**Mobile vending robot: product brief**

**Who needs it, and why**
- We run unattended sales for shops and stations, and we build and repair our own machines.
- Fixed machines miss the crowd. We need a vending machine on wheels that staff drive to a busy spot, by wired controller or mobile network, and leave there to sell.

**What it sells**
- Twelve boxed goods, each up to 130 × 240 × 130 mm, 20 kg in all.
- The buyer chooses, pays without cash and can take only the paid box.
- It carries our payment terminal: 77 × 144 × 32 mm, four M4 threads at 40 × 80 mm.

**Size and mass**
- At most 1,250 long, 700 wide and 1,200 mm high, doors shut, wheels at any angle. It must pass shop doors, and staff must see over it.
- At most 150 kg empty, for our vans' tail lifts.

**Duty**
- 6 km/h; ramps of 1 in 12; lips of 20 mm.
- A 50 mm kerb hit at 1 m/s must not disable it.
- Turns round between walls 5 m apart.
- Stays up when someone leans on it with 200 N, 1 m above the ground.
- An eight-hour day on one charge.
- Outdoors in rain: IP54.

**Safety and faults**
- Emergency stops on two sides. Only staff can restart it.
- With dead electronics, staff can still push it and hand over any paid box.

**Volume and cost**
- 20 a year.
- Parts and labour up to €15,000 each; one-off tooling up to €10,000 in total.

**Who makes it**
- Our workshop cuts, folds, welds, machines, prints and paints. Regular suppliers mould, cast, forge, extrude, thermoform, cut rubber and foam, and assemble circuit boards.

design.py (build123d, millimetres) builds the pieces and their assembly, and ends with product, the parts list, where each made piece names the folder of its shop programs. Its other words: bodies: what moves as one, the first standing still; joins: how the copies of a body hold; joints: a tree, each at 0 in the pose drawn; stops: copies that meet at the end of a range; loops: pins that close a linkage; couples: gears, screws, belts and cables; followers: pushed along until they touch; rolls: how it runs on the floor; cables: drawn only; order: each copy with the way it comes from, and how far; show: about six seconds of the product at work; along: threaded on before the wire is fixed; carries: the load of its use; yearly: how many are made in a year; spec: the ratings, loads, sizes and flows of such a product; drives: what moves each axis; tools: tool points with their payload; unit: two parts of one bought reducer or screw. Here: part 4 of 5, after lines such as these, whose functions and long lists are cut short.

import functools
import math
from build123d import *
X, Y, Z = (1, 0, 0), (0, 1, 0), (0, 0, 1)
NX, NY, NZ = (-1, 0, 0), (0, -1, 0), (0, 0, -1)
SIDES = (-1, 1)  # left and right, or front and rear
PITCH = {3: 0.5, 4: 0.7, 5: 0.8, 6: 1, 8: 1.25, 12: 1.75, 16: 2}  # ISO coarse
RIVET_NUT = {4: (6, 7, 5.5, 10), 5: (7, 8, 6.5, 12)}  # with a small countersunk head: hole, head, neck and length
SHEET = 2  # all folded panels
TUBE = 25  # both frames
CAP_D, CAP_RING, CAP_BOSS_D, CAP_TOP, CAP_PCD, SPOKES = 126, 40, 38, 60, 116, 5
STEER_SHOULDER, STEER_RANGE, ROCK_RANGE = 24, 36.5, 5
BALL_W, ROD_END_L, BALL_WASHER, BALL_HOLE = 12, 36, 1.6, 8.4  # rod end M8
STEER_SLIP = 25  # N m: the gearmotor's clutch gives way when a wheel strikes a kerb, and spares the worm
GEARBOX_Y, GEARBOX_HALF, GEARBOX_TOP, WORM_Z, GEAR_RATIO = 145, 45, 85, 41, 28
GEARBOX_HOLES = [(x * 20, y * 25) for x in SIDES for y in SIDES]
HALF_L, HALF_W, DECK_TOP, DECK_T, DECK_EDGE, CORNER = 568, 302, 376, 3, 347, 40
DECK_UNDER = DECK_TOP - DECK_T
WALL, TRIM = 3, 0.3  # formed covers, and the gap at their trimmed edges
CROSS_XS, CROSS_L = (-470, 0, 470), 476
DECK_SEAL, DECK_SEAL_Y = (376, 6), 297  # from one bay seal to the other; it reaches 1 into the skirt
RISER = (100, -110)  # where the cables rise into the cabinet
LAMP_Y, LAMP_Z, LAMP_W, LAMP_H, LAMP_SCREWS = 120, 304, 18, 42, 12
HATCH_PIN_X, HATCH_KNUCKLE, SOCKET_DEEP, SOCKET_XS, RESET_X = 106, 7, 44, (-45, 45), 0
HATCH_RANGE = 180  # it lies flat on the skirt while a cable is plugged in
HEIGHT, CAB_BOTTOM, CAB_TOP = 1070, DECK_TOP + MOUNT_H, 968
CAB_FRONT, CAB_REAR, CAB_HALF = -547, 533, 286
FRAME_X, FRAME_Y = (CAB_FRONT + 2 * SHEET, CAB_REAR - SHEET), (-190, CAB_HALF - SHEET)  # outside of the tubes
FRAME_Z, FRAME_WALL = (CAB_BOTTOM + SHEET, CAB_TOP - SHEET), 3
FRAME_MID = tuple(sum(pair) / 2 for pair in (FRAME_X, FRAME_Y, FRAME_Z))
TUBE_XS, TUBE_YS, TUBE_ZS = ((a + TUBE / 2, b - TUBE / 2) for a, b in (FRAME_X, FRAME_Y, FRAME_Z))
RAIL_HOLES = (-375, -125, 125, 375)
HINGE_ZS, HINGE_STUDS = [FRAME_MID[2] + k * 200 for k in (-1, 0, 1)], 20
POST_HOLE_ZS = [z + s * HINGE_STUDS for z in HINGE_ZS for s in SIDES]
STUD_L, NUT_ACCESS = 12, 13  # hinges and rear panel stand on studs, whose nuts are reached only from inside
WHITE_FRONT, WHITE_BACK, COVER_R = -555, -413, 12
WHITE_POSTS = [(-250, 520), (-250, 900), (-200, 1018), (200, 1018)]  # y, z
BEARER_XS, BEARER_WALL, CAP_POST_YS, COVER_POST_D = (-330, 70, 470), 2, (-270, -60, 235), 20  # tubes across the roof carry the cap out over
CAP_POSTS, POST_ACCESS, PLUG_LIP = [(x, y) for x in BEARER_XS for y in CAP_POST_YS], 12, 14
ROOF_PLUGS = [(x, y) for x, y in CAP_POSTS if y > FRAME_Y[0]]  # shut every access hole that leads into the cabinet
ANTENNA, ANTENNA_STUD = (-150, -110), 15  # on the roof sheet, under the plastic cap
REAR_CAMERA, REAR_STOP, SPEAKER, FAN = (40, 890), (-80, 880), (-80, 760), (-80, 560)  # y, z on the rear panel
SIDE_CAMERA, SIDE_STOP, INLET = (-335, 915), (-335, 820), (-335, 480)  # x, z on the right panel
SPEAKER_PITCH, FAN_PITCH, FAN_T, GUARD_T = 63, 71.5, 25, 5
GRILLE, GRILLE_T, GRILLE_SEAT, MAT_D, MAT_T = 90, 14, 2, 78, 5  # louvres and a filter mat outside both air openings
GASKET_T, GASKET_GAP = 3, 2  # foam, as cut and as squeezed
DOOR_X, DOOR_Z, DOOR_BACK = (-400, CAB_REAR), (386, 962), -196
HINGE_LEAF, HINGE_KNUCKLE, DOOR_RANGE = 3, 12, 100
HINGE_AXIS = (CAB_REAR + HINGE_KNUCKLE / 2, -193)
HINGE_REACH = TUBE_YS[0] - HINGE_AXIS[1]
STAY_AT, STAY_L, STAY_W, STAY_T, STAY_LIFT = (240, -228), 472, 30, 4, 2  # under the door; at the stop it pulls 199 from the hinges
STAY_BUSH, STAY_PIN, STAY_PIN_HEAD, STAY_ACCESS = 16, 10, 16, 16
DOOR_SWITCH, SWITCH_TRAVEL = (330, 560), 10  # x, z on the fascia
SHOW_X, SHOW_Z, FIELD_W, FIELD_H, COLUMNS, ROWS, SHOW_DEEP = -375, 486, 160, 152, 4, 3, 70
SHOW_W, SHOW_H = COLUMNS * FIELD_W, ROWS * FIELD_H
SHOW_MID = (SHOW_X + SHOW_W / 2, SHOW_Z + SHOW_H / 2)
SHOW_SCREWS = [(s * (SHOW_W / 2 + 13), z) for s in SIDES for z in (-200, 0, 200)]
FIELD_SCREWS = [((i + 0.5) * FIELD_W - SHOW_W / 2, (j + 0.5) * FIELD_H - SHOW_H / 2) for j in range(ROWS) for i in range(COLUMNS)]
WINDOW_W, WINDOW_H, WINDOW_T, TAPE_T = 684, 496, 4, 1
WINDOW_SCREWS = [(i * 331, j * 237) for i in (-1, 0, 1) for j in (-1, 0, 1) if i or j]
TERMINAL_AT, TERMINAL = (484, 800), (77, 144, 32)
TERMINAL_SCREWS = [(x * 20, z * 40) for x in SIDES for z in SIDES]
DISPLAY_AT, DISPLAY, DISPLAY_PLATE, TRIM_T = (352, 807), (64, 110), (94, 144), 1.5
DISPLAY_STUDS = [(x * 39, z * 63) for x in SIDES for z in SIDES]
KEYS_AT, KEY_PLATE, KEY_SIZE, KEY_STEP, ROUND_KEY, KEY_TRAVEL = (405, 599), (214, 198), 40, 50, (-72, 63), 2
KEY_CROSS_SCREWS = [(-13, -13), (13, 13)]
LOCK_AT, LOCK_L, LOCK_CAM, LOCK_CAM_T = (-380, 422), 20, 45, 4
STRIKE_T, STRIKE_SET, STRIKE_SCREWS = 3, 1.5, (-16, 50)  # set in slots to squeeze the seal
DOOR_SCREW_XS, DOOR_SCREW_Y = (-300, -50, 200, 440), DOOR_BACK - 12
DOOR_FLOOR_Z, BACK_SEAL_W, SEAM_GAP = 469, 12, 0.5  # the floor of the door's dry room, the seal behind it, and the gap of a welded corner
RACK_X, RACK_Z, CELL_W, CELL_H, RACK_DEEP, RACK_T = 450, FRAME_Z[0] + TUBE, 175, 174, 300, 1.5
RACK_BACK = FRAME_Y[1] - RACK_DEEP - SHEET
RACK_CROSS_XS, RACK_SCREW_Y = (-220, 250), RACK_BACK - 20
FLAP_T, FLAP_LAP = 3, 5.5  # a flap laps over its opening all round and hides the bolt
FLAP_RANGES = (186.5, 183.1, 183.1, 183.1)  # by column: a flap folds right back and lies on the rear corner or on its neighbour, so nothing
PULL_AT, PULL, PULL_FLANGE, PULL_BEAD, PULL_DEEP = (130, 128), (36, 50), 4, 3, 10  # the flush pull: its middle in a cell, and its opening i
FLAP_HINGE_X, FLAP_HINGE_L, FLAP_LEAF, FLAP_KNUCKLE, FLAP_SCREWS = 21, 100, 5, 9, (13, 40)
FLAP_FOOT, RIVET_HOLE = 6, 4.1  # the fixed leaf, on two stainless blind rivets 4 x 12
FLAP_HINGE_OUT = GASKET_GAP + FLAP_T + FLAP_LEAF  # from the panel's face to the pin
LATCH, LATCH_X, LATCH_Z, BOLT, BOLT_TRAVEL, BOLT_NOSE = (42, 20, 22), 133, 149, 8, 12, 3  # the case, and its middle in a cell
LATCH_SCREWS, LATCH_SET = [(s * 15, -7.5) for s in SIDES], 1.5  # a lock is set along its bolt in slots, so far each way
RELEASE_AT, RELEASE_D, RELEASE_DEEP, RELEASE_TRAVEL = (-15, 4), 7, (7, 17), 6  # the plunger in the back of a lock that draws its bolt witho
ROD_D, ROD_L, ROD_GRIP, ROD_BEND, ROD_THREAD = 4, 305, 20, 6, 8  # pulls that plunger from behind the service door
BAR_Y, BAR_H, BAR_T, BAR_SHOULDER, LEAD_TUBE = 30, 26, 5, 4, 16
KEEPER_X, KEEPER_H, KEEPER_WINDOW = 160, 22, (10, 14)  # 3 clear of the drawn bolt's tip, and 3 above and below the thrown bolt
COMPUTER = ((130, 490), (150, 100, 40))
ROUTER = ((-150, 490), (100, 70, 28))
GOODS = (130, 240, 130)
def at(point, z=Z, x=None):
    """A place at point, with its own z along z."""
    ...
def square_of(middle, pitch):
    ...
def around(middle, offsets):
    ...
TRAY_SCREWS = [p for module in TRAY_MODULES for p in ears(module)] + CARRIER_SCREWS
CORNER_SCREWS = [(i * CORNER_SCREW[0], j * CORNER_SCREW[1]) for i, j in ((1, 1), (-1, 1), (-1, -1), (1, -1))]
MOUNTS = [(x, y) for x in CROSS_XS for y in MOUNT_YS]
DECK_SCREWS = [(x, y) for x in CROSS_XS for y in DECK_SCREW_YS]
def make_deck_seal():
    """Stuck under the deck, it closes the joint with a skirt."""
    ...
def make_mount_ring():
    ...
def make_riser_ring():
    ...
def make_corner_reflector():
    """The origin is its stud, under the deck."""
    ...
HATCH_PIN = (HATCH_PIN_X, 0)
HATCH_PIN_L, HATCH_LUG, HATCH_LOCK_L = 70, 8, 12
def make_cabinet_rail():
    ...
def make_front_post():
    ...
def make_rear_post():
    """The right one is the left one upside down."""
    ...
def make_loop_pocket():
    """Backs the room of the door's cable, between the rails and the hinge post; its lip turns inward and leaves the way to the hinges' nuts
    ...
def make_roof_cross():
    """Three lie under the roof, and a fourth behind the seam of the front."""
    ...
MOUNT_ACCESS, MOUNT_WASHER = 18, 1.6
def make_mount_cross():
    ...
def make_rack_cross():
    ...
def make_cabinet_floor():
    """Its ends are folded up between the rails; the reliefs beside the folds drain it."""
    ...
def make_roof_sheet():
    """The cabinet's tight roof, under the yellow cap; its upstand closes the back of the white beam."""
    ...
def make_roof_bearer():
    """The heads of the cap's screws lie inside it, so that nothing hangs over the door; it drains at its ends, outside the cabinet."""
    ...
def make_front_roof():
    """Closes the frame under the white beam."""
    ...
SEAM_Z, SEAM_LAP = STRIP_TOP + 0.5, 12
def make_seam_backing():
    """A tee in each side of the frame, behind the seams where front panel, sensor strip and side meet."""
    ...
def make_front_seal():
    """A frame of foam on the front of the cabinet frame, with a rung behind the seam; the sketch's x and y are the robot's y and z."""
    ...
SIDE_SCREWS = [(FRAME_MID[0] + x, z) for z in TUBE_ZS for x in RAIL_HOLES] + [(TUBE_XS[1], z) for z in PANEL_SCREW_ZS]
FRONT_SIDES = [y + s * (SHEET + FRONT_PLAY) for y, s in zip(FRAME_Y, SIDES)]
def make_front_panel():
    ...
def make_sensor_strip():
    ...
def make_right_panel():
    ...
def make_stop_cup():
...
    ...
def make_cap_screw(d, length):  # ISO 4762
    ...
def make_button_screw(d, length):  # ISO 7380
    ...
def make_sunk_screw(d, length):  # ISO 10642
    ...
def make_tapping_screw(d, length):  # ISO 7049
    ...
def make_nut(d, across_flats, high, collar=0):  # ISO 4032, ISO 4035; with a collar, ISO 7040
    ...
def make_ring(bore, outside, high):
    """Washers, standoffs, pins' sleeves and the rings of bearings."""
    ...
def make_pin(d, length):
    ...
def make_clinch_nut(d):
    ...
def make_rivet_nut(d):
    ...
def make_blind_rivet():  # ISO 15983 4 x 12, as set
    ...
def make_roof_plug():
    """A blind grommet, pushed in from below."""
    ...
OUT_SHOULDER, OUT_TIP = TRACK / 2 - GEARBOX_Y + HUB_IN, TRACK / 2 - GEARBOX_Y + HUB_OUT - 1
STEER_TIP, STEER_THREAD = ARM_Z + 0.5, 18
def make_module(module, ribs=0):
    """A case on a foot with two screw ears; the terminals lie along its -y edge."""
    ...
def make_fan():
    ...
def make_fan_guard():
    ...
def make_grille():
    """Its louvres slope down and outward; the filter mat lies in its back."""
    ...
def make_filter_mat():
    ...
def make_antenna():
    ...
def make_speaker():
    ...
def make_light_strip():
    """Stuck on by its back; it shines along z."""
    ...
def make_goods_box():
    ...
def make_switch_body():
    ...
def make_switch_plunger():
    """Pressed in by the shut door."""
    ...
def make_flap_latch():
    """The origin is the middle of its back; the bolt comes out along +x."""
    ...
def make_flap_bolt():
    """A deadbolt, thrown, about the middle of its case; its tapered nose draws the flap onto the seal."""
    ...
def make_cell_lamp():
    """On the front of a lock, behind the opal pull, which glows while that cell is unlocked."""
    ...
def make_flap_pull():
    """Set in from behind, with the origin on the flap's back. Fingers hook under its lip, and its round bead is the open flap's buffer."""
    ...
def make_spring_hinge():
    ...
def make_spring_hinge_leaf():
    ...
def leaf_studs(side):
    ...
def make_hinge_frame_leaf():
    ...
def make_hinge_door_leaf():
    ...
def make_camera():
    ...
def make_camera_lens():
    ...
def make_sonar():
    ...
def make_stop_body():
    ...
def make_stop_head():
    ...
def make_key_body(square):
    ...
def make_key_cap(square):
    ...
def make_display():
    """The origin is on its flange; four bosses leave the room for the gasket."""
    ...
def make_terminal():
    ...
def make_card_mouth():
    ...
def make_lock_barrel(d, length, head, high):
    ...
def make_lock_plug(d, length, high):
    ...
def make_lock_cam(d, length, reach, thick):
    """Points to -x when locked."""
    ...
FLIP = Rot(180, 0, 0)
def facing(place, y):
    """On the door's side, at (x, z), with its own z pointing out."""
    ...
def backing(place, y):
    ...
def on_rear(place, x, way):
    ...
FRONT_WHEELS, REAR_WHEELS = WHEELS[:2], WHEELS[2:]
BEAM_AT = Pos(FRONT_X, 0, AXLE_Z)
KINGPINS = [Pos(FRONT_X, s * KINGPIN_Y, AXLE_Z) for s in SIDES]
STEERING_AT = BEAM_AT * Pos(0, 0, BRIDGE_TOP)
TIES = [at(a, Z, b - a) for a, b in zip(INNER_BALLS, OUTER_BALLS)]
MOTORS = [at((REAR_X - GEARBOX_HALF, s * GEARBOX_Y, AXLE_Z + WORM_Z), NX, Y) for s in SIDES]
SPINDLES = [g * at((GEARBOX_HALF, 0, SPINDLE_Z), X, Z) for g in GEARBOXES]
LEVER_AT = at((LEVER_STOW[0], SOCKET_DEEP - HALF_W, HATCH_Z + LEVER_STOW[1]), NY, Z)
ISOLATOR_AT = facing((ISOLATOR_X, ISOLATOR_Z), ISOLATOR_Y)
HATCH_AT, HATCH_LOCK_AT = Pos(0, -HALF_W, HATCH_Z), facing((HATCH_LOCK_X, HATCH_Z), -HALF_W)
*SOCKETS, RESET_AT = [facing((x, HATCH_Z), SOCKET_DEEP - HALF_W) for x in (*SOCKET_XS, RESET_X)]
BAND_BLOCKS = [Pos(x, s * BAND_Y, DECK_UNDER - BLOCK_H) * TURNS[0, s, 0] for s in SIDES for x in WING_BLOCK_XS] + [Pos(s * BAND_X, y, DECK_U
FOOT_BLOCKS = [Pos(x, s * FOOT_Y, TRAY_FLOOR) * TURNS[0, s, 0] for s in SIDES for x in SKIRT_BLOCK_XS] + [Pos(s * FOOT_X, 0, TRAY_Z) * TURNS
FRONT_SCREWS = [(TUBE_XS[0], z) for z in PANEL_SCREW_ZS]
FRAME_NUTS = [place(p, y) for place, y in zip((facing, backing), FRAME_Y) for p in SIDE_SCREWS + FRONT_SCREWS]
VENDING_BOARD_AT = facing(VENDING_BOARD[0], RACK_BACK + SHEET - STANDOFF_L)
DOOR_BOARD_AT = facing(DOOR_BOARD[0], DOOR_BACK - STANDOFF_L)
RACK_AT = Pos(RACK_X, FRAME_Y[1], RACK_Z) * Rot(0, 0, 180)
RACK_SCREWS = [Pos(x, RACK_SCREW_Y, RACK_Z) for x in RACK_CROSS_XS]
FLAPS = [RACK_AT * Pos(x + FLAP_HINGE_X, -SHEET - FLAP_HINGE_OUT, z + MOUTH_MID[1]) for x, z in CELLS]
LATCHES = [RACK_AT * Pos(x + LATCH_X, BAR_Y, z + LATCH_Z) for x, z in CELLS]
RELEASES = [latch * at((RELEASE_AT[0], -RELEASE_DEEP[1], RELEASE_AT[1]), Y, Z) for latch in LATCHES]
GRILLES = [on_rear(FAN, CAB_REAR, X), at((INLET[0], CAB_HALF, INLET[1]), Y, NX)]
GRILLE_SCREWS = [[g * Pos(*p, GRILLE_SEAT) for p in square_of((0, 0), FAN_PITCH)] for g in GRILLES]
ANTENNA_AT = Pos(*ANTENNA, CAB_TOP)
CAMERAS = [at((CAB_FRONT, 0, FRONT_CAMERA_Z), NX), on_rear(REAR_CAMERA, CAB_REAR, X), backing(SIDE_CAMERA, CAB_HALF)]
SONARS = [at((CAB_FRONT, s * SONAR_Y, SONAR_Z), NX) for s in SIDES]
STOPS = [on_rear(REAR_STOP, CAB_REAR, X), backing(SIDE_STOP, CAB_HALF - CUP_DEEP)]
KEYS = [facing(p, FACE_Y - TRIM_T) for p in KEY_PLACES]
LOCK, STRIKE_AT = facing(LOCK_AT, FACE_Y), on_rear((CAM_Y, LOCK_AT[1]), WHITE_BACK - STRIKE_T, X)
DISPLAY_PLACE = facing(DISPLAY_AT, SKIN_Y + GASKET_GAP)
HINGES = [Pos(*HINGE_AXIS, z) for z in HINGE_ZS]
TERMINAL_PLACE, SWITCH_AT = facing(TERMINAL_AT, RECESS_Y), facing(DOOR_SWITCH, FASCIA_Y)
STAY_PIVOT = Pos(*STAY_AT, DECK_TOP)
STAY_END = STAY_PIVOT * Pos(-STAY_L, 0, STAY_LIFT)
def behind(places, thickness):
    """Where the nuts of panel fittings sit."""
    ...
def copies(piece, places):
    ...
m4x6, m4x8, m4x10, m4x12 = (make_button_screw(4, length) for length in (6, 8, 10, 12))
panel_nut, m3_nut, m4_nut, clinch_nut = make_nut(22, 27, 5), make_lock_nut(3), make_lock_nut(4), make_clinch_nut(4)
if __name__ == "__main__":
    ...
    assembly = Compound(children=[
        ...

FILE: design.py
        *copies(make_button_screw(5, 16), [Pos(*p, DECK_TOP) for p in DECK_SCREWS]),  # Deck screw
        *copies(make_corner_reflector(), [Pos(*p, DECK_UNDER) * Rot(0, 0, 90 * k) for k, p in enumerate(CORNER_SCREWS)]),  # Corner reflector
        *copies(make_pin(4, 20), [at((*p, DECK_TOP), NZ) for p in CORNER_SCREWS]),  # Reflector stud
        *copies(m4_nut, [at((*p, DECK_UNDER - 9), NZ) for p in CORNER_SCREWS]),  # Reflector nut
        *copies(make_deck_seal(), [Pos(0, s * DECK_SEAL_Y, DECK_UNDER - GASKET_T) for s in SIDES]),  # Deck seal
        *copies(make_mount_ring(), [Pos(*p, DECK_TOP) for p in MOUNTS]),  # Mount ring
        Pos(*RISER, DECK_TOP) * make_riser_ring(),  # Riser ring-1

        Pos(0, 0, CAB_BOTTOM) * make_cabinet_floor(),  # Cabinet floor-1
        *copies(make_cabinet_rail(), [Pos(FRAME_MID[0], y, z) * Rot(0, 0, 180 * k) for z in TUBE_ZS for k, y in enumerate(TUBE_YS)]),  # Cabinet rail
        *copies(make_front_post(), [Pos(TUBE_XS[0], y, FRAME_MID[2]) * Rot(0, 0, 180 * k) for k, y in enumerate(TUBE_YS)]),  # Front post
        *copies(make_rear_post(), [Pos(TUBE_XS[1], y, FRAME_MID[2]) * Rot(180 * k, 0, 0) for k, y in enumerate(TUBE_YS)]),  # Rear post
        Pos() * make_loop_pocket(),  # Loop pocket-1
        *copies(make_mount_cross(), [Pos(x, FRAME_MID[1], TUBE_ZS[0]) for x in CROSS_XS]),  # Mount cross
        *copies(make_rack_cross(), [Pos(x, FRAME_MID[1], TUBE_ZS[0]) for x in RACK_CROSS_XS]),  # Rack cross

        *copies(make_roof_cross(), [Pos(x, FRAME_MID[1], TUBE_ZS[1]) for x in (TUBE_XS[0], FRAME_MID[0], TUBE_XS[1])] + [Pos(TUBE_XS[0], FRAME_MID[1], SEAM_Z)]),  # Roof cross
        *copies(make_seam_backing(), [Pos(0, FRAME_Y[0], 0), Pos(0, FRAME_Y[1] - SHEET, 0)]),  # Seam backing
        Pos() * make_roof_sheet(),  # Roof sheet-1
        *copies(make_roof_bearer(), [Pos(x, 0, CAB_TOP + TUBE / 2) for x in BEARER_XS]),  # Roof bearer
        Pos(0, 0, FRAME_Z[1]) * make_front_roof(),  # Front roof-1
        *copies(make_roof_plug(), [Pos(*p, FRAME_Z[1]) for p in ROOF_PLUGS]),  # Roof plug
        *copies(make_rivet_nut(4), FRAME_NUTS),  # Frame nut
        *copies(make_ring(8.4, 16, MOUNT_WASHER), [Pos(*p, FRAME_Z[0] + FRAME_WALL) for p in MOUNTS]),  # Mount washer
        *copies(make_cap_screw(8, 20), [Pos(*p, FRAME_Z[0] + FRAME_WALL + MOUNT_WASHER) for p in MOUNTS]),  # Mount screw
        ANTENNA_AT * make_antenna(),  # Antenna-1
        *copies(make_nut(12, 14, 3), behind([ANTENNA_AT], SHEET)),  # Antenna nut

        RACK_AT * make_rack_floor(),  # Rack floor-1
        *copies(make_shelf(), [RACK_AT * Pos(0, 0, (k + 1) * CELL_H) for k in range(ROWS)]),  # Shelf
        *copies(make_divider(), [RACK_AT * Pos(k * CELL_W, 0, 0) for k in range(COLUMNS + 1)]),  # Divider
        *copies(make_latch_bar(), [RACK_AT * Pos(0, BAR_Y, k * CELL_H + LATCH_Z) for k in range(ROWS)]),  # Latch bar
        RACK_AT * Pos(0, RACK_DEEP, 0) * make_rack_back(),  # Rack back-1
        *copies(make_button_screw(5, 16), [p * Pos(0, 0, RACK_T) for p in RACK_SCREWS]),  # Rack screw
        *copies(make_lead_tube(), [latch * at((0, 0, 0), Y) for latch in LATCHES]),  # Lead tube
        *copies(make_flap_latch(), LATCHES),  # Flap latch
        *copies(make_flap_bolt(), [latch * Pos(0, -LATCH[1] / 2, 0) for latch in LATCHES]),  # Flap bolt
        *copies(make_cell_lamp(), [latch * at((0, -LATCH[1], 0), NY) for latch in LATCHES]),  # Cell lamp
        *copies(make_ring(ROD_D, RELEASE_D, RELEASE_DEEP[1] - RELEASE_DEEP[0]), RELEASES),  # Lock release
        *copies(make_release_rod(), [r * Pos(0, 0, RELEASE_DEEP[1] - RELEASE_DEEP[0] - ROD_THREAD) for r in RELEASES]),  # Release rod
        *copies(make_cap_screw(3, 25), [latch * at((x, -LATCH[1], z), NY) for latch in LATCHES for x, z in LATCH_SCREWS]),  # Latch screw
        *copies(make_flap(), FLAPS),  # Flap
        *copies(make_keeper(), [RACK_AT * Pos(x + KEEPER_X, LATCH_Y, z + LATCH_Z) for x, z in CELLS]),  # Keeper
        *copies(make_flap_pull(), [f * facing(on_flap(*PULL_AT), FLAP_LEAF + FLAP_T) for f in FLAPS]),  # Flap pull
        *copies(make_spring_hinge(), FLAPS),  # Spring hinge
        *copies(make_spring_hinge_leaf(), FLAPS),  # Spring hinge leaf
        *copies(m4x8, [f * at((FLAP_SCREWS[0], FLAP_LEAF + FLAP_T, s * FLAP_SCREWS[1]), Y) for f in FLAPS for s in SIDES]),  # Flap screw
        *copies(make_blind_rivet(), [f * at((-FLAP_SCREWS[0], FLAP_HINGE_OUT - FLAP_FOOT, s * FLAP_SCREWS[1]), NY) for f in FLAPS for s in SIDES]),  # Hinge rivet
        *copies(make_flap_seal(), [RACK_AT * facing((k * CELL_W, 0), -SHEET) for k in range(COLUMNS)]),  # Flap seal
        *copies(make_goods_box(), [RACK_AT * Pos(x + MOUTH_MID[0], 10 + GOODS[1] / 2, z + RACK_T) for x, z in CELLS]),  # Goods box
        VENDING_BOARD_AT * make_vending_board(),  # Vending board-1
        facing(COMPUTER[0], RACK_BACK) * make_module(COMPUTER, 10),  # Computer-1
        facing(ROUTER[0], RACK_BACK) * make_module(ROUTER),  # Router-1

        on_rear((0, 0), FRAME_X[0] - GASKET_T, X) * make_front_seal(),  # Front seal-1
        Pos() * make_front_panel(),  # Front panel-1
        Pos() * make_sensor_strip(),  # Sensor strip-1
        Pos() * make_right_panel(),  # Right panel-1
        Pos() * make_rear_panel(),  # Rear panel-1
        Pos() * make_fascia(),  # Fascia-1
        *copies(m4x12, [place(p, y) for place, y in zip((facing, backing), FRONT_SIDES) for p in FRONT_SCREWS]),  # Front screw
        *copies(m4x12, [place(p, y) for place, y in ((facing, FASCIA_Y), (backing, CAB_HALF)) for p in SIDE_SCREWS]),  # Side screw
        *copies(make_pin(4, STUD_L), [on_rear((TUBE_YS[1], z), CAB_REAR, NX) for z in POST_HOLE_ZS]),  # Rear stud
        *copies(m4_nut, [on_rear((y, z), FRAME_X[1] - FRAME_WALL, NX) for y in TUBE_YS for z in POST_HOLE_ZS]),  # Post nut
        facing((0, 0), FASCIA_Y) * make_door_seal(),  # Door seal-1
        STRIKE_AT * make_strike(),  # Strike-1
        *copies(make_button_screw(3, 6), [STRIKE_AT * Pos(0, z, STRIKE_T + SHEET) for z in STRIKE_SCREWS]),  # Strike screw
        SWITCH_AT * make_switch_body(),  # Door switch-1
        SWITCH_AT * make_switch_plunger(),  # Switch plunger-1
        *copies(make_nut(12, 14, 3), behind([SWITCH_AT], SHEET)),  # Switch nut
        *copies(make_camera(), CAMERAS),  # Camera
        *copies(make_camera_lens(), CAMERAS),  # Camera lens
        *copies(make_sonar(), SONARS),  # Sonar
        *copies(make_nut(18, 22, 4), behind(SONARS, SHEET)),  # Sonar nut
        backing(SIDE_STOP, CAB_HALF) * make_stop_cup(),  # Stop cup-1
        *copies(make_stop_body(), STOPS),  # Stop button
        *copies(make_stop_head(), STOPS),  # Stop head
        *copies(panel_nut, behind(SOCKETS, WALL) + behind(CAMERAS + STOPS[:1], SHEET) + behind(STOPS[1:], WALL) + behind(KEYS, TRIM_T + SHEET) + behind([RESET_AT], WALL)),  # Panel nut
        on_rear(SPEAKER, FRAME_X[1], NX) * make_speaker(),  # Speaker-1
        on_rear(FAN, FRAME_X[1], NX) * make_fan(),  # Fan-1
        on_rear(FAN, FRAME_X[1] - FAN_T, NX) * make_fan_guard(),  # Fan guard-1
        *copies(m4x12, [on_rear(p, CAB_REAR, X) for p in square_of(SPEAKER, SPEAKER_PITCH)]),  # Speaker screw
        *copies(make_button_screw(4, 40), GRILLE_SCREWS[0]),  # Fan screw
        *copies(m4_nut, [on_rear(p, FRAME_X[1] - deep, NX) for unit, pitch, deep in ((SPEAKER, SPEAKER_PITCH, 3), (FAN, FAN_PITCH, FAN_T + GUARD_T)) for p in square_of(unit, pitch)]),  # Rear nut
        *copies(make_grille(), GRILLES),  # Grille
        *copies(make_filter_mat(), GRILLES),  # Filter mat
        *copies(m4x12, GRILLE_SCREWS[1]),  # Inlet screw
        *copies(m4_nut, behind(GRILLE_SCREWS[1], GRILLE_SEAT + SHEET)),  # Inlet nut
        Pos() * make_white_frame(),  # White frame-1
        *copies(make_frame_post(), [on_rear(p, WHITE_BACK, NX) for p in WHITE_POSTS]),  # Frame post
        Pos() * make_roof_cap(),  # Roof cap-1
        *copies(make_cap_post(), [Pos(*p, CAB_TOP + TUBE) for p in CAP_POSTS]),  # Cap post
        *copies(make_tapping_screw(4.2, 16), [on_rear(p, WHITE_BACK + SHEET, X) for p in WHITE_POSTS] + [at((*p, CAB_TOP + TUBE - BEARER_WALL), NZ) for p in CAP_POSTS]),  # Post screw

        Pos() * make_door(),  # Door-1
        Pos() * make_terminal_recess(),  # Terminal recess-1
        Pos(0, 0, DOOR_FLOOR_Z) * make_door_floor(),  # Door floor-1
        Pos(0, 0, HINGE_ZS[-1]) * make_hinge_rib(),  # Hinge rib-1
        *copies(make_showcase_side(), [Pos(SHOW_MID[0], SKIN_Y, SHOW_MID[1]) * Rot(0, turn, 0) * Pos(SHOW_W / 2, 0, 0) for turn in (180, 0)]),  # Showcase side
        *copies(make_showcase_sill(), [Pos(SHOW_MID[0], SKIN_Y, z) for z in (SHOW_Z - SHEET, SHOW_Z + SHOW_H)]),  # Showcase sill
        *copies(clinch_nut, [backing(p, SKIN_Y) for p in around(SHOW_MID, WINDOW_SCREWS)]),  # Window nut
        facing(SHOW_MID, FACE_Y) * make_window_tape(),  # Window tape-1
        facing(SHOW_MID, FACE_Y - TAPE_T) * make_window(),  # Window-1
        *copies(make_window_bush(), [facing(p, FACE_Y) for p in around(SHOW_MID, WINDOW_SCREWS)]),  # Window bush
        *copies(m4x12, [facing(p, FACE_Y - WINDOW_BUSH_L) for p in around(SHOW_MID, WINDOW_SCREWS)]),  # Window screw
        facing(SHOW_MID, PANEL_Y + SHEET) * make_inner_panel(),  # Inner panel-1
        facing(SHOW_MID, PANEL_Y + 2 * SHEET) * make_diffuser(),  # Diffuser-1
        *copies(make_button_screw(3, 12), [facing(p, PANEL_Y) for p in around(SHOW_MID, FIELD_SCREWS)]),  # Field screw
        *copies(make_field_bush(), [backing(p, PANEL_Y + SHEET) for p in around(SHOW_MID, FIELD_SCREWS)]),  # Field bush
        *copies(m3_nut, [backing(p, PANEL_Y + SHEET + FIELD_BUSH_L) for p in around(SHOW_MID, FIELD_SCREWS)]),  # Field nut
        *copies(make_light_strip(), [facing((SHOW_MID[0], SHOW_Z + k * FIELD_H), DOOR_BACK - SHEET) for k in range(ROWS + 1)]),  # Light strip
        *copies(clinch_nut, [facing(p, PANEL_Y - SHEET) for p in around(SHOW_MID, SHOW_SCREWS)]),  # Showcase nut
        *copies(m4x6, [backing(p, PANEL_Y + SHEET) for p in around(SHOW_MID, SHOW_SCREWS)]),  # Inner panel screw
        facing(DISPLAY_AT, FACE_Y) * make_display_plate(),  # Display plate-1
        *copies(make_pin(3, 15), [backing(p, FACE_Y - TRIM_T) for p in around(DISPLAY_AT, DISPLAY_STUDS)]),  # Display stud
        facing(DISPLAY_AT, SKIN_Y + GASKET_T) * make_display_gasket(),  # Display gasket-1
        DISPLAY_PLACE * make_display(),  # Display-1
        *copies(m3_nut, [backing(p, SKIN_Y + GASKET_GAP + 3) for p in around(DISPLAY_AT, DISPLAY_STUDS)]),  # Display nut
        TERMINAL_PLACE * make_terminal(),  # Payment terminal-1
        TERMINAL_PLACE * make_card_mouth(),  # Card mouth-1
        *copies(m4x10, [backing(p, RECESS_Y + SHEET) for p in around(TERMINAL_AT, TERMINAL_SCREWS)]),  # Terminal screw
        facing(KEYS_AT, FACE_Y) * make_key_plate(),  # Key plate-1
        *copies(make_key_body(True), KEYS[:4]),  # Arrow key
        *copies(make_key_cap(True), KEYS[:4]),  # Arrow key cap
        KEYS[4] * make_key_body(False),  # Round key-1
        KEYS[4] * make_key_cap(False),  # Round key cap-1
        facing(KEYS_AT, FACE_Y - TRIM_T) * make_key_cross(),  # Key cross-1
        *copies(make_tapping_screw(2.9, 9.5), [backing(p, SKIN_Y) for p in around(KEYS_AT, KEY_CROSS_SCREWS)]),  # Key cross screw
        LOCK * make_lock_barrel(19, LOCK_L, 30, 8),  # Door lock-1
        LOCK * make_lock_plug(19, LOCK_L, 8),  # Door lock plug-1
        LOCK * make_lock_cam(19, LOCK_L, LOCK_CAM, LOCK_CAM_T),  # Door lock cam-1
        *copies(make_nut(19, 22, 3), behind([LOCK], SHEET)),  # Door lock nut
        *copies(make_hinge_frame_leaf(), HINGES),  # Hinge frame leaf
        *copies(make_hinge_door_leaf(), HINGES),  # Hinge door leaf
        *copies(m4_nut, [on_rear((HINGE_AXIS[1] - HINGE_REACH, z), CAB_REAR - SHEET, NX) for z in POST_HOLE_ZS]),  # Hinge nut
        Pos() * make_door_back(),  # Door back-1
        facing((0, 0), DOOR_BACK - SHEET) * make_back_seal(),  # Back seal-1
        DOOR_BOARD_AT * make_door_board(),  # Door board-1
        *copies(clinch_nut, [at((x, DOOR_SCREW_Y, z), way) * Pos(0, 0, 2 * SHEET) for z, way in zip(DOOR_Z, (Z, NZ)) for x in DOOR_SCREW_XS]),  # Lip nut
        *copies(m4x6, [at((x, DOOR_SCREW_Y, z), way) for z, way in zip(DOOR_Z, (NZ, Z)) for x in DOOR_SCREW_XS]),  # Door back screw
        STAY_PIVOT * Pos(0, 0, STAY_LIFT) * make_stay(),  # Stay-1
        STAY_END * Pos(0, 0, STAY_T) * make_stay_pin(),  # Stay pin-1
        STAY_PIVOT * make_stay_bush(),  # Stay bush-1
        STAY_PIVOT * make_ring(STAY_BUSH + 0.5, STAY_W, STAY_LIFT),  # Stay washer-1
        STAY_PIVOT * Pos(0, 0, -DECK_T) * FLIP * make_clinch_nut(5),  # Stay nut-1
        STAY_PIVOT * Pos(0, 0, STAY_SHANK + STAY_HEAD) * make_sunk_screw(5, 16),  # Stay pivot screw-1
        STAY_END * FLIP * make_sunk_screw(5, 12),  # Stay end screw-1
    ])


# ---------------------------------------------------------------- The product
def some(name, first, last=None):
    """The copies first to last; with one number, the first so many."""
    return [f"{name}-{k}" for k in (range(first, last + 1) if last else range(1, first + 1))]


def share(name, k, each):
    """The copies that belong to the k-th of several like groups, counted from 1."""
    return some(name, (k - 1) * each + 1, k * each)


def ones(*names):
    return [f"{name}-1" for name in names]


def point(place, *offset):
    return list((place * Pos(*offset)).position) if offset else list(place.position)


def thread(male, d, start, end, pitch=None):
    return {"male": male, "d": d, "pitch": pitch or PITCH[d], "from": list(start), "to": list(end)}


def barrel_thread(d, pitch, length):
    return [thread(True, d, (0, 0, 0), (0, 0, -length), pitch)]


def unit(name, material, finish, grams, **more):
    return {"bought": name, "material": material, "finish": finish, "grams": grams, **more}


def rivet_nut(d, grams):
    return unit(f"blind rivet nut M{d}, small countersunk head, sheet 0.5-3, steel", "zinc steel", ZINC, grams, threads=[thread(False, d, (0, 0, -RIVET_NUT[d][2]), (0, 0, -RIVET_NUT[d][3]))])


def fine_nut(d, pitch, high, grams):
    return unit(f"panel nut M{d} x {pitch}", "brass", "nickel", grams, threads=[thread(False, d, (0, 0, 0), (0, 0, high), pitch)])


STEEL, ALU_SHEET, ALU_TUBE, ALU_BAR = "mild steel S235", "aluminium 5052-H32", "aluminium 6063-T6", "aluminium 6061-T6"
BLACK, GREY, CHARCOAL, ZINC, BRIGHT = "#141414 paint", "#3f4144 paint", "#232325 paint", "zinc steel", "aluminium"
MADE = {
    (STEEL, BLACK): ["Rail", "Post", "Cross tube", "Mount boss", "Motor beam", "Tray", "End tie", "Lamp bar", "Isolator plate", "Barrel", "Motor bridge", "Battery strap"],
    ("structural steel S355", BLACK): ["Front lug", "Rear lug", "Stay", "Beam", "Beam plate", "Left knuckle", "Right knuckle", "Knuckle rib"],
    ("structural steel S355", ZINC): ["Centre arm"],
    (STEEL, ZINC): ["Tie rod", "Strike", "Release rod"],
    ("steel C45", "blackened steel"): ["Front hub", "Rear hub"],  # black zinc
    ("alloy steel 42CrMo4", ZINC): ["Pivot pin", "Stub axle"],
    ("free-cutting steel 11SMnPb30", ZINC): ["Axle spacer", "Bearing spacer", "Stay pin", "Stay bush"],
    (ALU_BAR, BRIGHT): ["Rim half", "Wheel cap", "Field bush"],
    (ALU_BAR, "black anodised aluminium"): ["Window bush"],
    (ALU_TUBE, BRIGHT): ["Cabinet rail", "Front post", "Rear post", "Mount cross", "Rack cross", "Roof cross", "Roof bearer"],
    (ALU_SHEET, BRIGHT): ["Carrier", "Cabinet floor", "Loop pocket", "Roof sheet", "Front roof", "Seam backing"],
    (ALU_SHEET, GREY): ["Front panel", "Sensor strip", "Right panel", "Rear panel", "Fascia", "Door", "Door floor", "Hinge rib", "Terminal recess", "Showcase side", "Showcase sill", "Display plate", "Key plate",
                        "Rack floor", "Shelf", "Divider", "Latch bar", "Rack back", "Flap", "Keeper"],
    (ALU_SHEET, CHARCOAL): ["Deck", "Inner panel"],
    (ALU_SHEET, BLACK): ["Door back"],
    ("ABS", CHARCOAL): ["Left skirt", "Right skirt", "Nose cover", "Tail cover"],
    ("ABS", "#f6f5f1 paint"): ["White frame"],
    ("ABS", "#f6de10 paint"): ["Roof cap"],
    ("ABS", "black plastic"): ["Band block", "Foot block", "Frame post", "Cap post"],
    ("PA12", CHARCOAL): ["Hatch", "Socket box"],
    ("PA12", "#9a9c9e paint"): ["Key cross"],
    ("PA12", "#f6de10 paint"): ["Stop cup"],
    ("resin", "#3c1214 plastic"): ["Corner reflector"],
    ("PVC", "grey plastic"): ["Lead tube"],
    ("PC", "#1c2026 clear"): ["Window"],
    ("acrylic", "#050505 clear"): ["Diffuser"],
    ("rubber EPDM", "black rubber"): ["Battery pad"],
    ("foam", "black rubber"): ["Door seal", "Back seal", "Bay seal", "Foot seal", "Deck seal", "Window tape", "Mount ring", "Riser ring", "Flap seal", "Front seal", "Display gasket"],
    ("FR4", "green"): ["Base board", "Vending board", "Door board"],
}
PATCH = " with locking patch"  # DIN 267-28, where no lock nut holds a screw
STANDARD = {
    "ISO4762 M6x65": ["Steering screw"], "ISO4762 M8x30": ["Outer ball screw"], "ISO4762 M8x30" + PATCH: ["Inner ball screw"], "ISO7089 M8": ["Ball washer", "Mount washer"],
    "ISO4762 M3x25" + PATCH: ["Latch screw"], "ISO4762 M8x16" + PATCH: ["Gearbox screw"], "ISO4762 M8x20" + PATCH: ["Hub screw", "Wheel screw", "Mount screw"], "ISO4017 M6x16" + PATCH: ["Arm screw"],
    "ISO7380 M3x6" + PATCH: ["Board screw", "Strike screw"], "ISO7380 M3x10" + PATCH: ["Lamp screw"], "ISO7380 M3x12": ["Field screw"],
    "ISO7380 M4x6" + PATCH: ["Module screw", "Inner panel screw", "Door back screw"], "ISO7380 M4x8" + PATCH: ["Flap screw"], "ISO7380 M4x10" + PATCH: ["Isolator screw", "Terminal screw", "Skirt screw"],
    "ISO7380 M4x12" + PATCH: ["Front screw", "Side screw", "Window screw", "Nose screw"], "ISO7380 M4x12": ["Speaker screw", "Inlet screw"], "ISO7380 M4x16" + PATCH: ["Cap screw"],
    "ISO7380 M4x40": ["Fan screw"], "ISO10642 M4x10" + PATCH: ["Band screw"], "ISO10642 M5x12" + PATCH: ["Stay end screw"], "ISO10642 M5x16" + PATCH: ["Stay pivot screw"],
    "ISO7380 M5x8" + PATCH: ["Strap screw"], "ISO7380 M5x16" + PATCH: ["Deck screw", "Rack screw"], "TAPPING 2.9x9.5": ["Key cross screw"], "TAPPING 4.2x16": ["Post screw"],
    "ISO10511 M3": ["Field nut", "Display nut"], "ISO10511 M4": ["Rear nut", "Inlet nut", "Hinge nut", "Post nut", "Carrier nut", "Reflector nut"], "ISO7040 M6": ["Steering nut"], "ISO7040 M8": ["Ball nut"], "ISO7040 M12": ["Pivot nut"], "ISO7040 M16": ["Axle nut"],
    "ISO4035 M8": ["Jam nut"], "CLINCH M4": ["Window nut", "Module nut", "Showcase nut", "Lip nut"], "CLINCH M5": ["Strap nut", "Stay nut"], "INSERT M4x8": ["Insert"], "STANDOFF M3x10": ["Standoff"],
    "STUD M3x15": ["Display stud"], "STUD M4x12": ["Carrier stud", "Rear stud"], "STUD M4x20": ["Reflector stud"], "ISO2338 3x70": ["Hatch pin"],
    "GLAND M12": ["Gland"],
}
GEARMOTOR = "brushless motor 24 V 200 W 3000 rpm with right-angle gearbox 28:1, 2 N m spring brake, encoder and key-operated freewheel with switch, IP65"
BEARING = "deep-groove ball bearing 6004-2RS, 20 x 42 x 12, sealed on both sides and greased for life"
STEERING = f"worm gear motor 24 V 50 W, 300:1, 20 N m, with built-in torque limiter set to {STEER_SLIP} N m, keyed shaft 18 tapped M6, motor shaft led out at the front as a hexagon 8, absolute angle sensor on the shaft, IP65"
ROD_END = "female rod end M8, right-hand, bore 8, 10 kN, with boot"
FLAP_LATCH = "motor-driven deadbolt lock 12 V 0.35 A, stroke 12, 30 N, self-locking, slotted fixing, with driver, door sensor, LED lamp and sprung manual pull release tapped M4"
SPRING_HINGE = "self-closing offset spring hinge 100 x 36, aluminium, one leaf tapped M4, opens 190 degrees, 0.25 N m shut and 0.6 N m folded back"
DOOR_SWITCH_UNIT = "plunger door switch M12, 12 V 1 A, travel 10, spring 15 N"
HINGE, ISOLATOR = "stainless constant-torque hinge 60 x 50 x 3, 2 N m, rear-fixed by four studs M4 x 12, with riveted pin", "battery isolator switch 48 V 100 A, IP66, with terminal boots"
DOOR_LOCK, HATCH_LOCK = "cam lock 19 x 20, heavy cam 45 x 4, keyed alike", "cam lock 12 x 12, cam 22, keyed alike"
LAMP, CAMERA = "LED marker lamp 24 V 1.5 W, IP67", "wide-angle USB camera 5 V 1 W, M22 panel mount, IP67"
STOP, PAYMENT = "one-piece emergency stop switch 24 V 3 A, 2 NC, 22 mm hole, 45 deep, twist release, IP65", "cashless payment terminal 12 V 8 W for cards, QR codes and transit cards, RS-232"
ARROW_KEY, ROUND_KEY_UNIT = "square push button 40 mm, 22 mm hole, 24 V 1 A, IP65", "round push button 36 mm, 22 mm hole, 24 V 1 A, IP65"
FILTER = "louvred filter grille 90 x 90 for an 80 mm fan, with mat G3, IP54"
KEY_GREY = "#a9abad plastic"
BOUGHT = {
    "Tyre": unit("foam-filled tyre 4.10/3.50-5, 300 x 90, block tread, 120 kg", "rubber NR", "black rubber", 1800),
    "Gearbox case": unit(GEARMOTOR, "aluminium A380", BLACK, 1710, threads=[thread(False, 8, (*p, GEARBOX_TOP), (*p, GEARBOX_TOP - 16)) for p in GEARBOX_HOLES]),
    "Gearbox output": unit(GEARMOTOR, "steel", "bright steel", 950, threads=[thread(False, 8, (0, 0, OUT_TIP), (0, 0, OUT_TIP - 19))]),
    "Gearbox input": unit(GEARMOTOR, "steel", "bright steel", 110),
    "Gearbox bearing": unit(GEARMOTOR, "bearing steel", "bright steel", 80),
    "Gearbox seal": unit(GEARMOTOR, "NBR on steel", "black rubber", 12),
    "Motor housing": unit(GEARMOTOR, "aluminium", BLACK, 480),
    "Motor stator": unit(GEARMOTOR, "electrical steel and copper", "copper", 950),
    "Motor rotor": unit(GEARMOTOR, "steel and magnets", "bright steel", 500),
    "Brake coil": unit(GEARMOTOR, "steel", "blackened steel", 471),
    "Brake plate": unit(GEARMOTOR, "steel", "blackened steel", 126),
    "Brake disc": unit(GEARMOTOR, "steel hub with linings", "black plastic", 53),
    "Encoder": unit(GEARMOTOR, "PBT", "black plastic", 40),
    "Freewheel spindle": unit(GEARMOTOR, "steel", "bright steel", 8),
    "Freewheel lever": unit("triangular socket key 8 with one-sided grip", "zinc die-cast", "red paint", 55),
    "Bearing inner ring": unit(BEARING, "bearing steel", "bright steel", 22),
    "Bearing outer ring": unit(BEARING, "bearing steel", "bright steel", 47),
    "Drive key": unit("parallel key DIN6885 A 6 x 6 x 28, steel C45", "steel C45", "bright steel", 7.6),
    "Hub washer": unit("extra large washer ISO 7094 M8, 28 x 3", "steel", "blackened steel", 13),
    "Rivet nut": rivet_nut(5, 1.6),
    "Frame nut": rivet_nut(4, 1.1),
    "Steering gearmotor": unit(STEERING, "aluminium and steel", BLACK, 1500),
    "Steering shaft": unit(STEERING, "steel", "bright steel", 275, threads=[thread(False, 6, (0, 0, STEER_TIP), (0, 0, STEER_TIP + STEER_THREAD))]),
    "Worm wheel": unit(STEERING, "phosphor bronze", "bronze", 147),
    "Clutch lining": unit(STEERING, "bonded friction material", "black plastic", 4),
    "Clutch plate": unit(STEERING, "steel", "bright steel", 27),
    "Clutch spring": unit(STEERING, "spring steel", "blackened steel", 16),
    "Clutch nut": unit(STEERING, "steel", "blackened steel", 17),
    "Arm washer": unit("extra large washer ISO 7094 M6, 22 x 2", "steel", ZINC, 5.4),
    "Pivot shim": unit("shim ring DIN 988 16 x 22, from a set of 0.1 to 2", "steel", "bright steel", 1.4),
    "Stay washer": unit("nylon washer 16.5 x 30 x 2", "PA6", "black plastic", 1.1),
    "Bush": unit("flanged sintered bush 16 x 22 x 16, flange 28 x 3", "sintered bronze SINT-A50, oil-soaked", "bronze", 23.6),
    "Thrust washer": unit("hardened thrust washer 16 x 28 x 1", "bearing steel", "bright steel", 3.2),
    "Rod end": unit(ROD_END, "zinc steel", ZINC, 32.7, threads=[thread(False, 8, (ROD_END_L, 0, 0), (ROD_END_L - 16, 0, 0))]),
    "Rod end ball": unit(ROD_END, "bearing steel", "chrome", 10.3),
    "Buffer": unit("conical rubber buffer 18 x 9 with stud M5 x 12", "rubber NR", "black rubber", 6, threads=barrel_thread(5, 0.8, 12)),
    "Battery": unit("LiFePO4 battery pack 25.6 V 40 Ah with BMS protection, thermistor and charge gauge on CAN, IP65", "ABS case", "#26466e plastic", 11000),
    "Drive controller": unit("two-channel brushless motor controller 24 V, 2 x 30 A, CAN, with two-channel safe torque off", "aluminium", "black anodised aluminium", 650),
    "Steering controller": unit("DC servo controller 24 V 10 A, CAN", "aluminium", "black anodised aluminium", 140),
    "Contactor": unit("DC contactor 80 A, coil 24 V 4 W, with mirror contact and precharge module", "PBT", "grey plastic", 350),
    "Fuse block": unit("fuse block 32 V with minus bar, MIDI fuse 60 A and blade fuses 10 A, 10 A, 7.5 A and 3 A", "PA6", "red plastic", 130),
    "Converter": unit("DC-DC converter 24 V to 12 V 10 A, IP67", "aluminium", BRIGHT, 300),
    "Safety relay": unit("two-channel safety relay 24 V 2 W, four 6 A contacts, monitored reset and feedback loop", "PA6", "yellow plastic", 200),
    "Isolator": unit(ISOLATOR, "PA6", "black plastic", 110),
    "Isolator key": unit(ISOLATOR, "PA6", "#a3161c plastic", 15),
    "Grommet": unit("membrane grommet for a 30 mm hole, 2 mm panel, for three cables, IP66", "rubber", "black rubber", 5),
    "End grommet": unit("membrane grommet for a 30 mm hole, 2 mm panel, for four cables, IP66", "rubber", "black rubber", 5),
    "Roof plug": unit("blind grommet for a 12 mm hole, 2 mm panel, IP66", "rubber EPDM", "black rubber", 1),
    "Gland nut": unit("lock nut M12 x 1.5 for a cable gland, nylon", "PA6", "grey plastic", 0.7, threads=[thread(False, 12, (0, 0, 0), (0, 0, 4), 1.5)]),
    "Lamp body": unit(LAMP, "PC", "black plastic", 18, threads=[thread(False, 3, (0, s * LAMP_SCREWS, 0), (0, s * LAMP_SCREWS, 8)) for s in SIDES]),
    "Head lamp lens": unit(LAMP, "PC", "white plastic", 5),
    "Tail lamp lens": unit(LAMP, "PC", "#4e1416 plastic", 5),
    "Charge socket": unit("circular charging socket M22, 4 pins, 30 V 10 A", "zinc alloy", "nickel", 30, threads=barrel_thread(22, 1.5, 22)),
    "Controller socket": unit("circular signal socket M22, 5 pins, 30 V 2 A", "zinc alloy", "nickel", 30, threads=barrel_thread(22, 1.5, 22)),
    "Hatch lock": unit(HATCH_LOCK, "zinc die-cast", "chrome", 7, threads=barrel_thread(12, 1, HATCH_LOCK_L)),
    "Hatch lock plug": unit(HATCH_LOCK, "zinc die-cast", "chrome", 4),
    "Hatch lock cam": unit(HATCH_LOCK, "steel", ZINC, 4),
    "Hatch lock nut": fine_nut(12, 1, 3, 1.5),
    "Door lock": unit(DOOR_LOCK, "zinc die-cast", "nickel", 45, threads=barrel_thread(19, 1, LOCK_L)),
    "Door lock plug": unit(DOOR_LOCK, "zinc die-cast", "chrome", 18),
    "Door lock cam": unit(DOOR_LOCK, "steel", ZINC, 25),
    "Door lock nut": fine_nut(19, 1, 3, 3.2),
    "Panel nut": fine_nut(22, 1.5, 5, 10),
    "Sonar nut": fine_nut(18, 1, 4, 5),
    "Flap latch": unit(FLAP_LATCH, "steel", ZINC, 70),
    "Flap bolt": unit(FLAP_LATCH, "steel", "nickel", 16),
    "Lock release": unit(FLAP_LATCH, "steel", "nickel", 2, threads=[thread(False, ROD_D, (0, 0, RELEASE_DEEP[1] - RELEASE_DEEP[0]), (0, 0, 0))]),
    "Cell lamp": unit(FLAP_LATCH, "PC", "clear", 0.2),
    "Flap pull": unit("rear-mounted flush pull 36 x 50, opal polycarbonate", "PC", "#e4e6e2 clear", 15),
    "Spring hinge": unit(SPRING_HINGE, "aluminium and stainless steel", "black anodised aluminium", 42),
    "Spring hinge leaf": unit(SPRING_HINGE, "aluminium", "black anodised aluminium", 28, threads=[thread(False, 4, *[(FLAP_SCREWS[0], y, s * FLAP_SCREWS[1]) for y in (FLAP_LEAF, 0)]) for s in SIDES]),
    "Hinge rivet": unit("stainless blind rivet 4 x 12, dome, grip 6.5 to 8.5", "stainless steel 304", "stainless steel", 1.8, set=True),
    "Door switch": unit(DOOR_SWITCH_UNIT, "brass", "nickel", 22, threads=barrel_thread(12, 1, 36)),

    "Switch plunger": unit(DOOR_SWITCH_UNIT, "acetal (POM)", "black plastic", 1),
    "Switch nut": fine_nut(12, 1, 3, 1.5),
    "Hinge frame leaf": unit(HINGE, "stainless steel 304", "stainless steel", 62, threads=[thread(True, 4, p, Vector(p) - (STUD_L, 0, 0)) for p in leaf_studs(1)]),
    "Hinge door leaf": unit(HINGE, "stainless steel 304", "stainless steel", 58, threads=[thread(True, 4, p, Vector(p) - (STUD_L, 0, 0)) for p in leaf_studs(-1)]),
    "Goods box": unit("boxed goods 130 x 240 x 130", "card", "#e8dcc4 paint", 250, prop=True),
    "Computer": unit("passively cooled computer 12 V 20 W with CAN, USB and audio amplifier", "aluminium", "black anodised aluminium", 850),
    "Router": unit("4G router 12 V 5 W with GNSS receiver and SMA antenna sockets", "aluminium", BRIGHT, 220),
    "Antenna": unit("LTE and GNSS puck antenna 80 x 15, stud M12, with coaxial leads, IP67", "ASA", "black plastic", 110, threads=barrel_thread(12, 1, ANTENNA_STUD)),
    "Antenna nut": fine_nut(12, 1, 3, 1.5),
    "Camera": unit(CAMERA, "aluminium", "black plastic", 35, threads=barrel_thread(22, 1.5, 26)),
    "Camera lens": unit(CAMERA, "glass", "chrome", 2),
    "Sonar": unit("ultrasonic sensor M18, 12 V 0.3 W, IP67", "PBT", "black plastic", 20, threads=barrel_thread(18, 1, 26)),
    "Stop button": unit(STOP, "PA6", "yellow plastic", 42, threads=barrel_thread(22, 1.5, 45)),
    "Stop head": unit(STOP, "PA6", "red plastic", 14),
    "Speaker": unit("full-range loudspeaker 78 x 78 x 36, 8 ohm, 10 W, weatherproof cone", "steel and ferrite", "black plastic", 210),
    "Fan": unit("axial fan 80 x 80 x 25, 12 V 2.2 W, 64 m3/h, IP55", "PBT", "black plastic", 80),
    "Fan guard": unit("finger guard 80 x 80 for an axial fan", "PA6", "black plastic", 15),
    "Grille": unit(FILTER, "ABS", "black plastic", 55),
    "Filter mat": unit(FILTER, "felt", "black plastic", 2),
    "Light strip": unit("addressable LED strip 12 V 4 W, 640 long, black, self-adhesive", "polyimide", "black plastic", 15),
    "Display": unit("5 inch display module 12 V 2 W, serial, front IP65", "glass", "#08090b plastic", 150),
    "Payment terminal": unit(PAYMENT, "PC", "black plastic", 380, threads=[thread(False, 4, (*p, 0), (*p, 9)) for p in TERMINAL_SCREWS]),
    "Card mouth": unit(PAYMENT, "PC", "#d8d8d8 plastic", 3),
    "Arrow key": unit(ARROW_KEY, "PC", KEY_GREY, 25, threads=barrel_thread(22, 1.5, 32)),
    "Arrow key cap": unit(ARROW_KEY, "PC", KEY_GREY, 6),
    "Round key": unit(ROUND_KEY_UNIT, "PC", KEY_GREY, 22, threads=barrel_thread(22, 1.5, 32)),
    "Round key cap": unit(ROUND_KEY_UNIT, "PC", KEY_GREY, 4),
    "Reset key": unit(ROUND_KEY_UNIT, "PC", KEY_GREY, 22, threads=barrel_thread(22, 1.5, 32)),
    "Reset key cap": unit(ROUND_KEY_UNIT, "PC", "blue plastic", 4),
}
PIECES = {name: {"folder": name.lower().replace(" ", "_"), "material": material, "finish": finish} for (material, finish), names in MADE.items() for name in names}
PIECES |= {name: {"bought": standard} for standard, names in STANDARD.items() for name in names} | BOUGHT
for name in ("Window screw", "Field screw", "Cap screw", "Front screw", "Side screw", "Speaker screw", "Fan screw", "Inlet screw", "Isolator screw", "Lamp screw", "Skirt screw", "Nose screw"):
    PIECES[name]["finish"] = "stainless steel"  # out in the weather, or on show
for name, finish in (("Display stud", GREY), ("Rear stud", GREY), ("Reflector stud", CHARCOAL), ("Band screw", CHARCOAL)):
    PIECES[name]["finish"] = finish  # painted like the sheet that they lie flush in
PIECES["Rim half"]["inside"] = BLACK

HANDS = list(enumerate(("left", "right"), 1))
CELL_NUMBERS = range(1, len(CELLS) + 1)
SOLD, SOLD_OPEN = 6, 120


def wheel_parts(k):
    return [f"Tyre-{k}", f"Wheel cap-{k}", *share("Rim half", k, 2), *share("Wheel screw", k, 6), *share("Cap screw", k, SPOKES)]


def numbered(k, *names):
    return [f"{name}-{k}" for name in names]


DOOR_FITTINGS = ["Door", "Door floor", "Hinge rib", "Back seal", "Terminal recess", "Window", "Window tape", "Inner panel", "Diffuser", "Display plate", "Display gasket", "Display", "Payment terminal", "Card mouth", "Key plate", "Round key", "Key cross", "Door lock", "Door lock nut", "Door back", "Door board"]
DOOR_COUNTS = {"Showcase side": 2, "Showcase sill": 2, "Window nut": 8, "Showcase nut": 6, "Lip nut": 8, "Window bush": 8, "Window screw": 8, "Field bush": 12, "Field screw": 12, "Field nut": 12, "Light strip": 4, "Inner panel screw": 6, "Display stud": 4, "Display nut": 4,
               "Terminal screw": 4, "Arrow key": 4, "Key cross screw": 2, "Hinge door leaf": 3, "Hinge nut": 6, "Door back screw": 8}
KEY_CAPS = [*some("Arrow key cap", 4), "Round key cap-1"]
KEY_NAMES = ["up key", "right key", "down key", "left key", "enter key"]
STOP_NAMES = ["rear stop", "side stop"]
CLUTCH = [*ones("Worm wheel", "Clutch plate", "Clutch spring", "Clutch nut"), *some("Clutch lining", 2)]
BODIES = {
    "frame": ["Rail-1"],
    "beam": [*ones("Beam", "Motor bridge", "Steering gearmotor"), *some("Beam plate", 2), *some("Barrel", 3), *some("Bush", 6), *some("Steering screw", 4), *some("Steering nut", 4)],
    "steering arm": [*ones("Steering shaft", "Centre arm", "Arm washer", "Arm screw"), *CLUTCH, "Rod end ball-1", "Rod end ball-3", *some("Inner ball screw", 2), *some("Ball washer", 2)],
    "door": [*ones(*DOOR_FITTINGS), *[c for name, count in DOOR_COUNTS.items() for c in some(name, count)], *some("Panel nut", 8, 12), *some("Standoff", 9, 12), *some("Board screw", 9, 12), "Gland-2", "Gland nut-2"],
    "stay": ones("Stay", "Stay pin", "Stay end screw"),
    "door switch": ["Switch plunger-1"],
    "door lock": ones("Door lock plug", "Door lock cam"),
    "hatch": ones("Hatch", "Hatch lock", "Hatch lock nut"),
    "hatch lock": ones("Hatch lock plug", "Hatch lock cam"),
    "freewheel lever": ["Freewheel lever-1"],
    "isolator key": ["Isolator key-1"],
    "reset key": ["Reset key cap-1"],
    **{name: [cap] for name, cap in zip(KEY_NAMES, KEY_CAPS)},
    **{name: [head] for name, head in zip(STOP_NAMES, some("Stop head", 2))},
}
for k, hand in HANDS:
    BODIES[f"{hand} knuckle"] = [f"{hand.title()} knuckle-1", *numbered(k, "Pivot pin", "Pivot nut", "Thrust washer", "Pivot shim", "Stub axle", "Bearing spacer", "Axle nut", "Outer ball screw", "Ball nut"),
                                 *share("Axle spacer", k, 2), *share("Bearing inner ring", k, 2), f"Rod end ball-{2 * k}", f"Ball washer-{k + 2}", *share("Knuckle rib", k, 2)]
    BODIES[f"{hand} tie rod"] = [f"Tie rod-{k}", *share("Rod end", k, 2), *share("Jam nut", k, 2)]
    BODIES[f"front {hand} wheel"] = [f"Front hub-{k}", *share("Bearing outer ring", k, 2), *wheel_parts(k)]
    BODIES[f"rear {hand} wheel"] = [*numbered(k, "Gearbox output", "Drive key", "Rear hub", "Hub washer", "Hub screw"), *wheel_parts(k + 2)]
    BODIES[f"{hand} rotor"] = numbered(k, "Motor rotor", "Gearbox input", "Brake disc")
    BODIES[f"{hand} freewheel"] = [f"Freewheel spindle-{k}"]
for k in CELL_NUMBERS:
    BODIES[f"flap {k}"] = [*numbered(k, "Flap", "Keeper", "Flap pull", "Spring hinge leaf"), *share("Flap screw", k, 2)]
    BODIES[f"bolt {k}"] = [f"Flap bolt-{k}"]
    BODIES[f"release {k}"] = numbered(k, "Lock release", "Release rod")


def joint(kind, moves, on, place, axis, span=None, name=None, **more):
    return {"name": name or moves, "type": kind, "on": on, "moves": moves, "at": point(place), "axis": list(axis), **({"range": span} if span else {}), **more}


JOINTS = [
    joint("hinge", "beam", "frame", BEAM_AT, X, [-ROCK_RANGE, ROCK_RANGE], "rock", holds_by="load"),
    joint("hinge", "steering arm", "beam", STEERING_AT, Z, [-STEER_RANGE, STEER_RANGE], "steering"),
    joint("hinge", "door", "frame", HINGES[1], Z, [0, DOOR_RANGE], after={"door lock": 90}, holds_by=ones("Hinge door leaf", "Hinge frame leaf")),  # 6 N m hold it on a slope of 1 in 12; the key is its grip
    joint("hinge", "stay", "frame", STAY_PIVOT, Z),
    joint("slide", "door switch", "frame", SWITCH_AT, NY, [0, SWITCH_TRAVEL]),  # bars driving and selling while the service door is open
    joint("hinge", "door lock", "door", LOCK, Y, [0, 90], holds_by=ones("Door lock plug", "Door lock")),
    joint("hinge", "hatch", "frame", HATCH_AT * Pos(*HATCH_PIN, 0), Z, [0, HATCH_RANGE], after={"hatch lock": 90}, holds_by="hand"),
    joint("hinge", "hatch lock", "hatch", HATCH_LOCK_AT, Y, [0, 90], holds_by=ones("Hatch lock plug", "Hatch lock")),
    joint("slide", "freewheel lever", "frame", LEVER_AT, NY, [0, SOCKET_DEEP], after={"hatch lock": 90, "hatch": HATCH_RANGE}, comes_out=True),
    joint("hinge", "isolator key", "frame", ISOLATOR_AT, NY, [0, 90], holds_by=ones("Isolator key", "Isolator")),
    joint("slide", "reset key", "frame", RESET_AT, Y, [0, KEY_TRAVEL]),
    *[joint("slide", name, "door", place, Y, [0, KEY_TRAVEL]) for name, place in zip(KEY_NAMES, KEYS)],
    *[joint("slide", name, "frame", place, way, [0, 5]) for name, place, way in zip(STOP_NAMES, STOPS, (NX, NY))],
]
for k, hand in HANDS:
    JOINTS += [
        joint("hinge", f"{hand} knuckle", "beam", KINGPINS[k - 1], Z, name=f"{hand} kingpin"),
        joint("hinge", f"{hand} tie rod", "steering arm", TIES[k - 1], Z),  # a ball joint at each end
        joint("hinge", f"front {hand} wheel", f"{hand} knuckle", FRONT_WHEELS[k - 1], NY),
        joint("hinge", f"rear {hand} wheel", "frame", REAR_WHEELS[k - 1], NY),
        joint("hinge", f"{hand} rotor", "frame", MOTORS[k - 1], X),
        joint("hinge", f"{hand} freewheel", "frame", SPINDLES[k - 1], X, [0, 90], holds_by=numbered(k, "Freewheel spindle", "Gearbox case")),
    ]
for k in CELL_NUMBERS:
    JOINTS += [
        joint("slide", f"bolt {k}", "frame", LATCHES[k - 1] * Pos(0, -LATCH[1] / 2, 0), X, [0, BOLT_TRAVEL]),
        joint("slide", f"release {k}", "frame", RELEASES[k - 1], NY, [0, RELEASE_TRAVEL]),  # uncouples the bolt from its motor and draws it; the motor's next run takes it up again
        joint("hinge", f"flap {k}", "frame", FLAPS[k - 1], NZ, [0, FLAP_RANGES[(k - 1) % COLUMNS]], after={f"bolt {k}": BOLT_TRAVEL}, holds_by=numbered(k, "Flap bolt", "Keeper")),  # its hinge shuts it, and the bolt is thrown when the sensor sees it shut
    ]


def stop(name, value, *between):
    return {"joint": name, "at": value, "between": list(between)}


END_STOPS = [
    stop("rock", ROCK_RANGE, "Beam-1", "Buffer-1"), stop("rock", -ROCK_RANGE, "Beam-1", "Buffer-2"),
    stop("door", 0, "Door back-1", "Door seal-1"), stop("door", DOOR_RANGE, "Door-1", "Stay pin-1"),
    stop("hatch", 0, "Hatch-1", "Socket box-1"), stop("hatch", HATCH_RANGE, "Hatch-1", "Left skirt-1"),
    *[stop(f"flap {k}", 0, f"Flap-{k}", f"Flap seal-{(k - 1) % COLUMNS + 1}") for k in CELL_NUMBERS],
    *[stop(f"flap {k}", FLAP_RANGES[(k - 1) % COLUMNS], f"Flap pull-{k}", f"Flap-{k - 1}" if (k - 1) % COLUMNS else "Rear panel-1") for k in CELL_NUMBERS],
]
# Steering at a standstill takes 11 N m, and a flap's bolt 11 N to draw the flap onto its seal.
DRIVES = [
    *[{"joint": f"rear {hand} wheel", "by": numbered(k, "Motor stator", "Motor rotor"), "rated": 15, "peak": 40, "speed": 636, "brake": True} for k, hand in HANDS],
    {"joint": "steering", "by": ones("Steering gearmotor", "Steering shaft"), "rated": 20, "peak": STEER_SLIP, "speed": 30},
    *[{"joint": f"bolt {k}", "by": numbered(k, "Flap latch", "Flap bolt"), "rated": 30, "peak": 40, "speed": 16} for k in CELL_NUMBERS],
]


def joined(how, firsts, seconds):
    """Each of the first copies to each of the second."""
    return [[a, b, how] for a in firsts for b in seconds]


def paired(how, firsts, seconds):
    return [[a, b, how] for a, b in zip(firsts, seconds)]


BLOCKS = some("Band block", len(BAND_BLOCKS)) + some("Foot block", len(FOOT_BLOCKS))
COVER_BLOCKS = {**{f"{hand.title()} skirt-1": share("Band block", k, 4) + share("Foot block", k, 2) for k, hand in HANDS}, **{cover: [*share("Band block", k + 4, 2), f"Foot block-{k + 4}"] for k, cover in enumerate(ones("Nose cover", "Tail cover"), 1)}}
RACK_NUTS = some("Module nut", len(TRAY_SCREWS) + 1, len(TRAY_SCREWS) + len(RACK_BACK_SCREWS))
NUT_TUBES = [tube for k in (1, 2) for tube in (f"Cabinet rail-{k}", f"Cabinet rail-{k + 2}", f"Rear post-{k}", f"Front post-{k}") for _ in RAIL_HOLES]
JOINS = [
    *joined("weld", [f"Post-{k}" for k in range(1, 11, 2)], ["Rail-1", "Rail-3"]),
    *joined("weld", [f"Post-{k}" for k in range(2, 11, 2)], ["Rail-2", "Rail-4"]),
    *joined("weld", [*some("End tie", 2), *ones("Front lug", "Rear lug")], some("Rail", 2)),
    *joined("weld", ["Tray-1"], some("Rail", 4)),
    *joined("weld", some("Cross tube", 3), some("Rail", 3, 4)),
    *[j for k in (1, 2, 3) for j in joined("weld", share("Mount boss", k, 2), [f"Cross tube-{k}"])],
    *joined("weld", ["Motor beam-1"], some("Post", 5, 8)),
    *joined("weld", ["Lamp bar-1"], some("Post", 2)), *joined("weld", ["Lamp bar-2"], some("Post", 9, 10)),
    *joined("weld", ["Isolator plate-1"], ["Post-7", "Post-9"]),
    *joined("weld", [*some("Barrel", 3), *some("Beam plate", 2), "Motor bridge-1"], ["Beam-1"]),
    *[j for k, hand in HANDS for j in joined("weld", share("Knuckle rib", k, 2), [f"{hand.title()} knuckle-1"])],
    *[j for k in (1, 2, 3) for j in joined("press", share("Bush", k, 2), [f"Barrel-{k}"])],
    *[j for k in range(1, 5) for j in joined("press", share("Rim half", k, 2), [f"Tyre-{k}"])],
    *[j for k in (1, 2) for j in joined("press", share("Bearing outer ring", k, 2), [f"Front hub-{k}"])],
    *[j for k, sheet in enumerate(ones("Carrier", "Rack back", "Door back"), 1) for j in joined("press", share("Standoff", k, 4), [sheet])],
    *[j for k, tube in enumerate(some("Cross tube", 3), 2) for j in joined("crimp", share("Rivet nut", k, 2), [tube])],
    *paired("crimp", some("Rivet nut", 2) + some("Rivet nut", 9, 10), some("Rail", 2) + some("Rack cross", 2)),
    *paired("crimp", some("Frame nut", len(FRAME_NUTS)), NUT_TUBES),
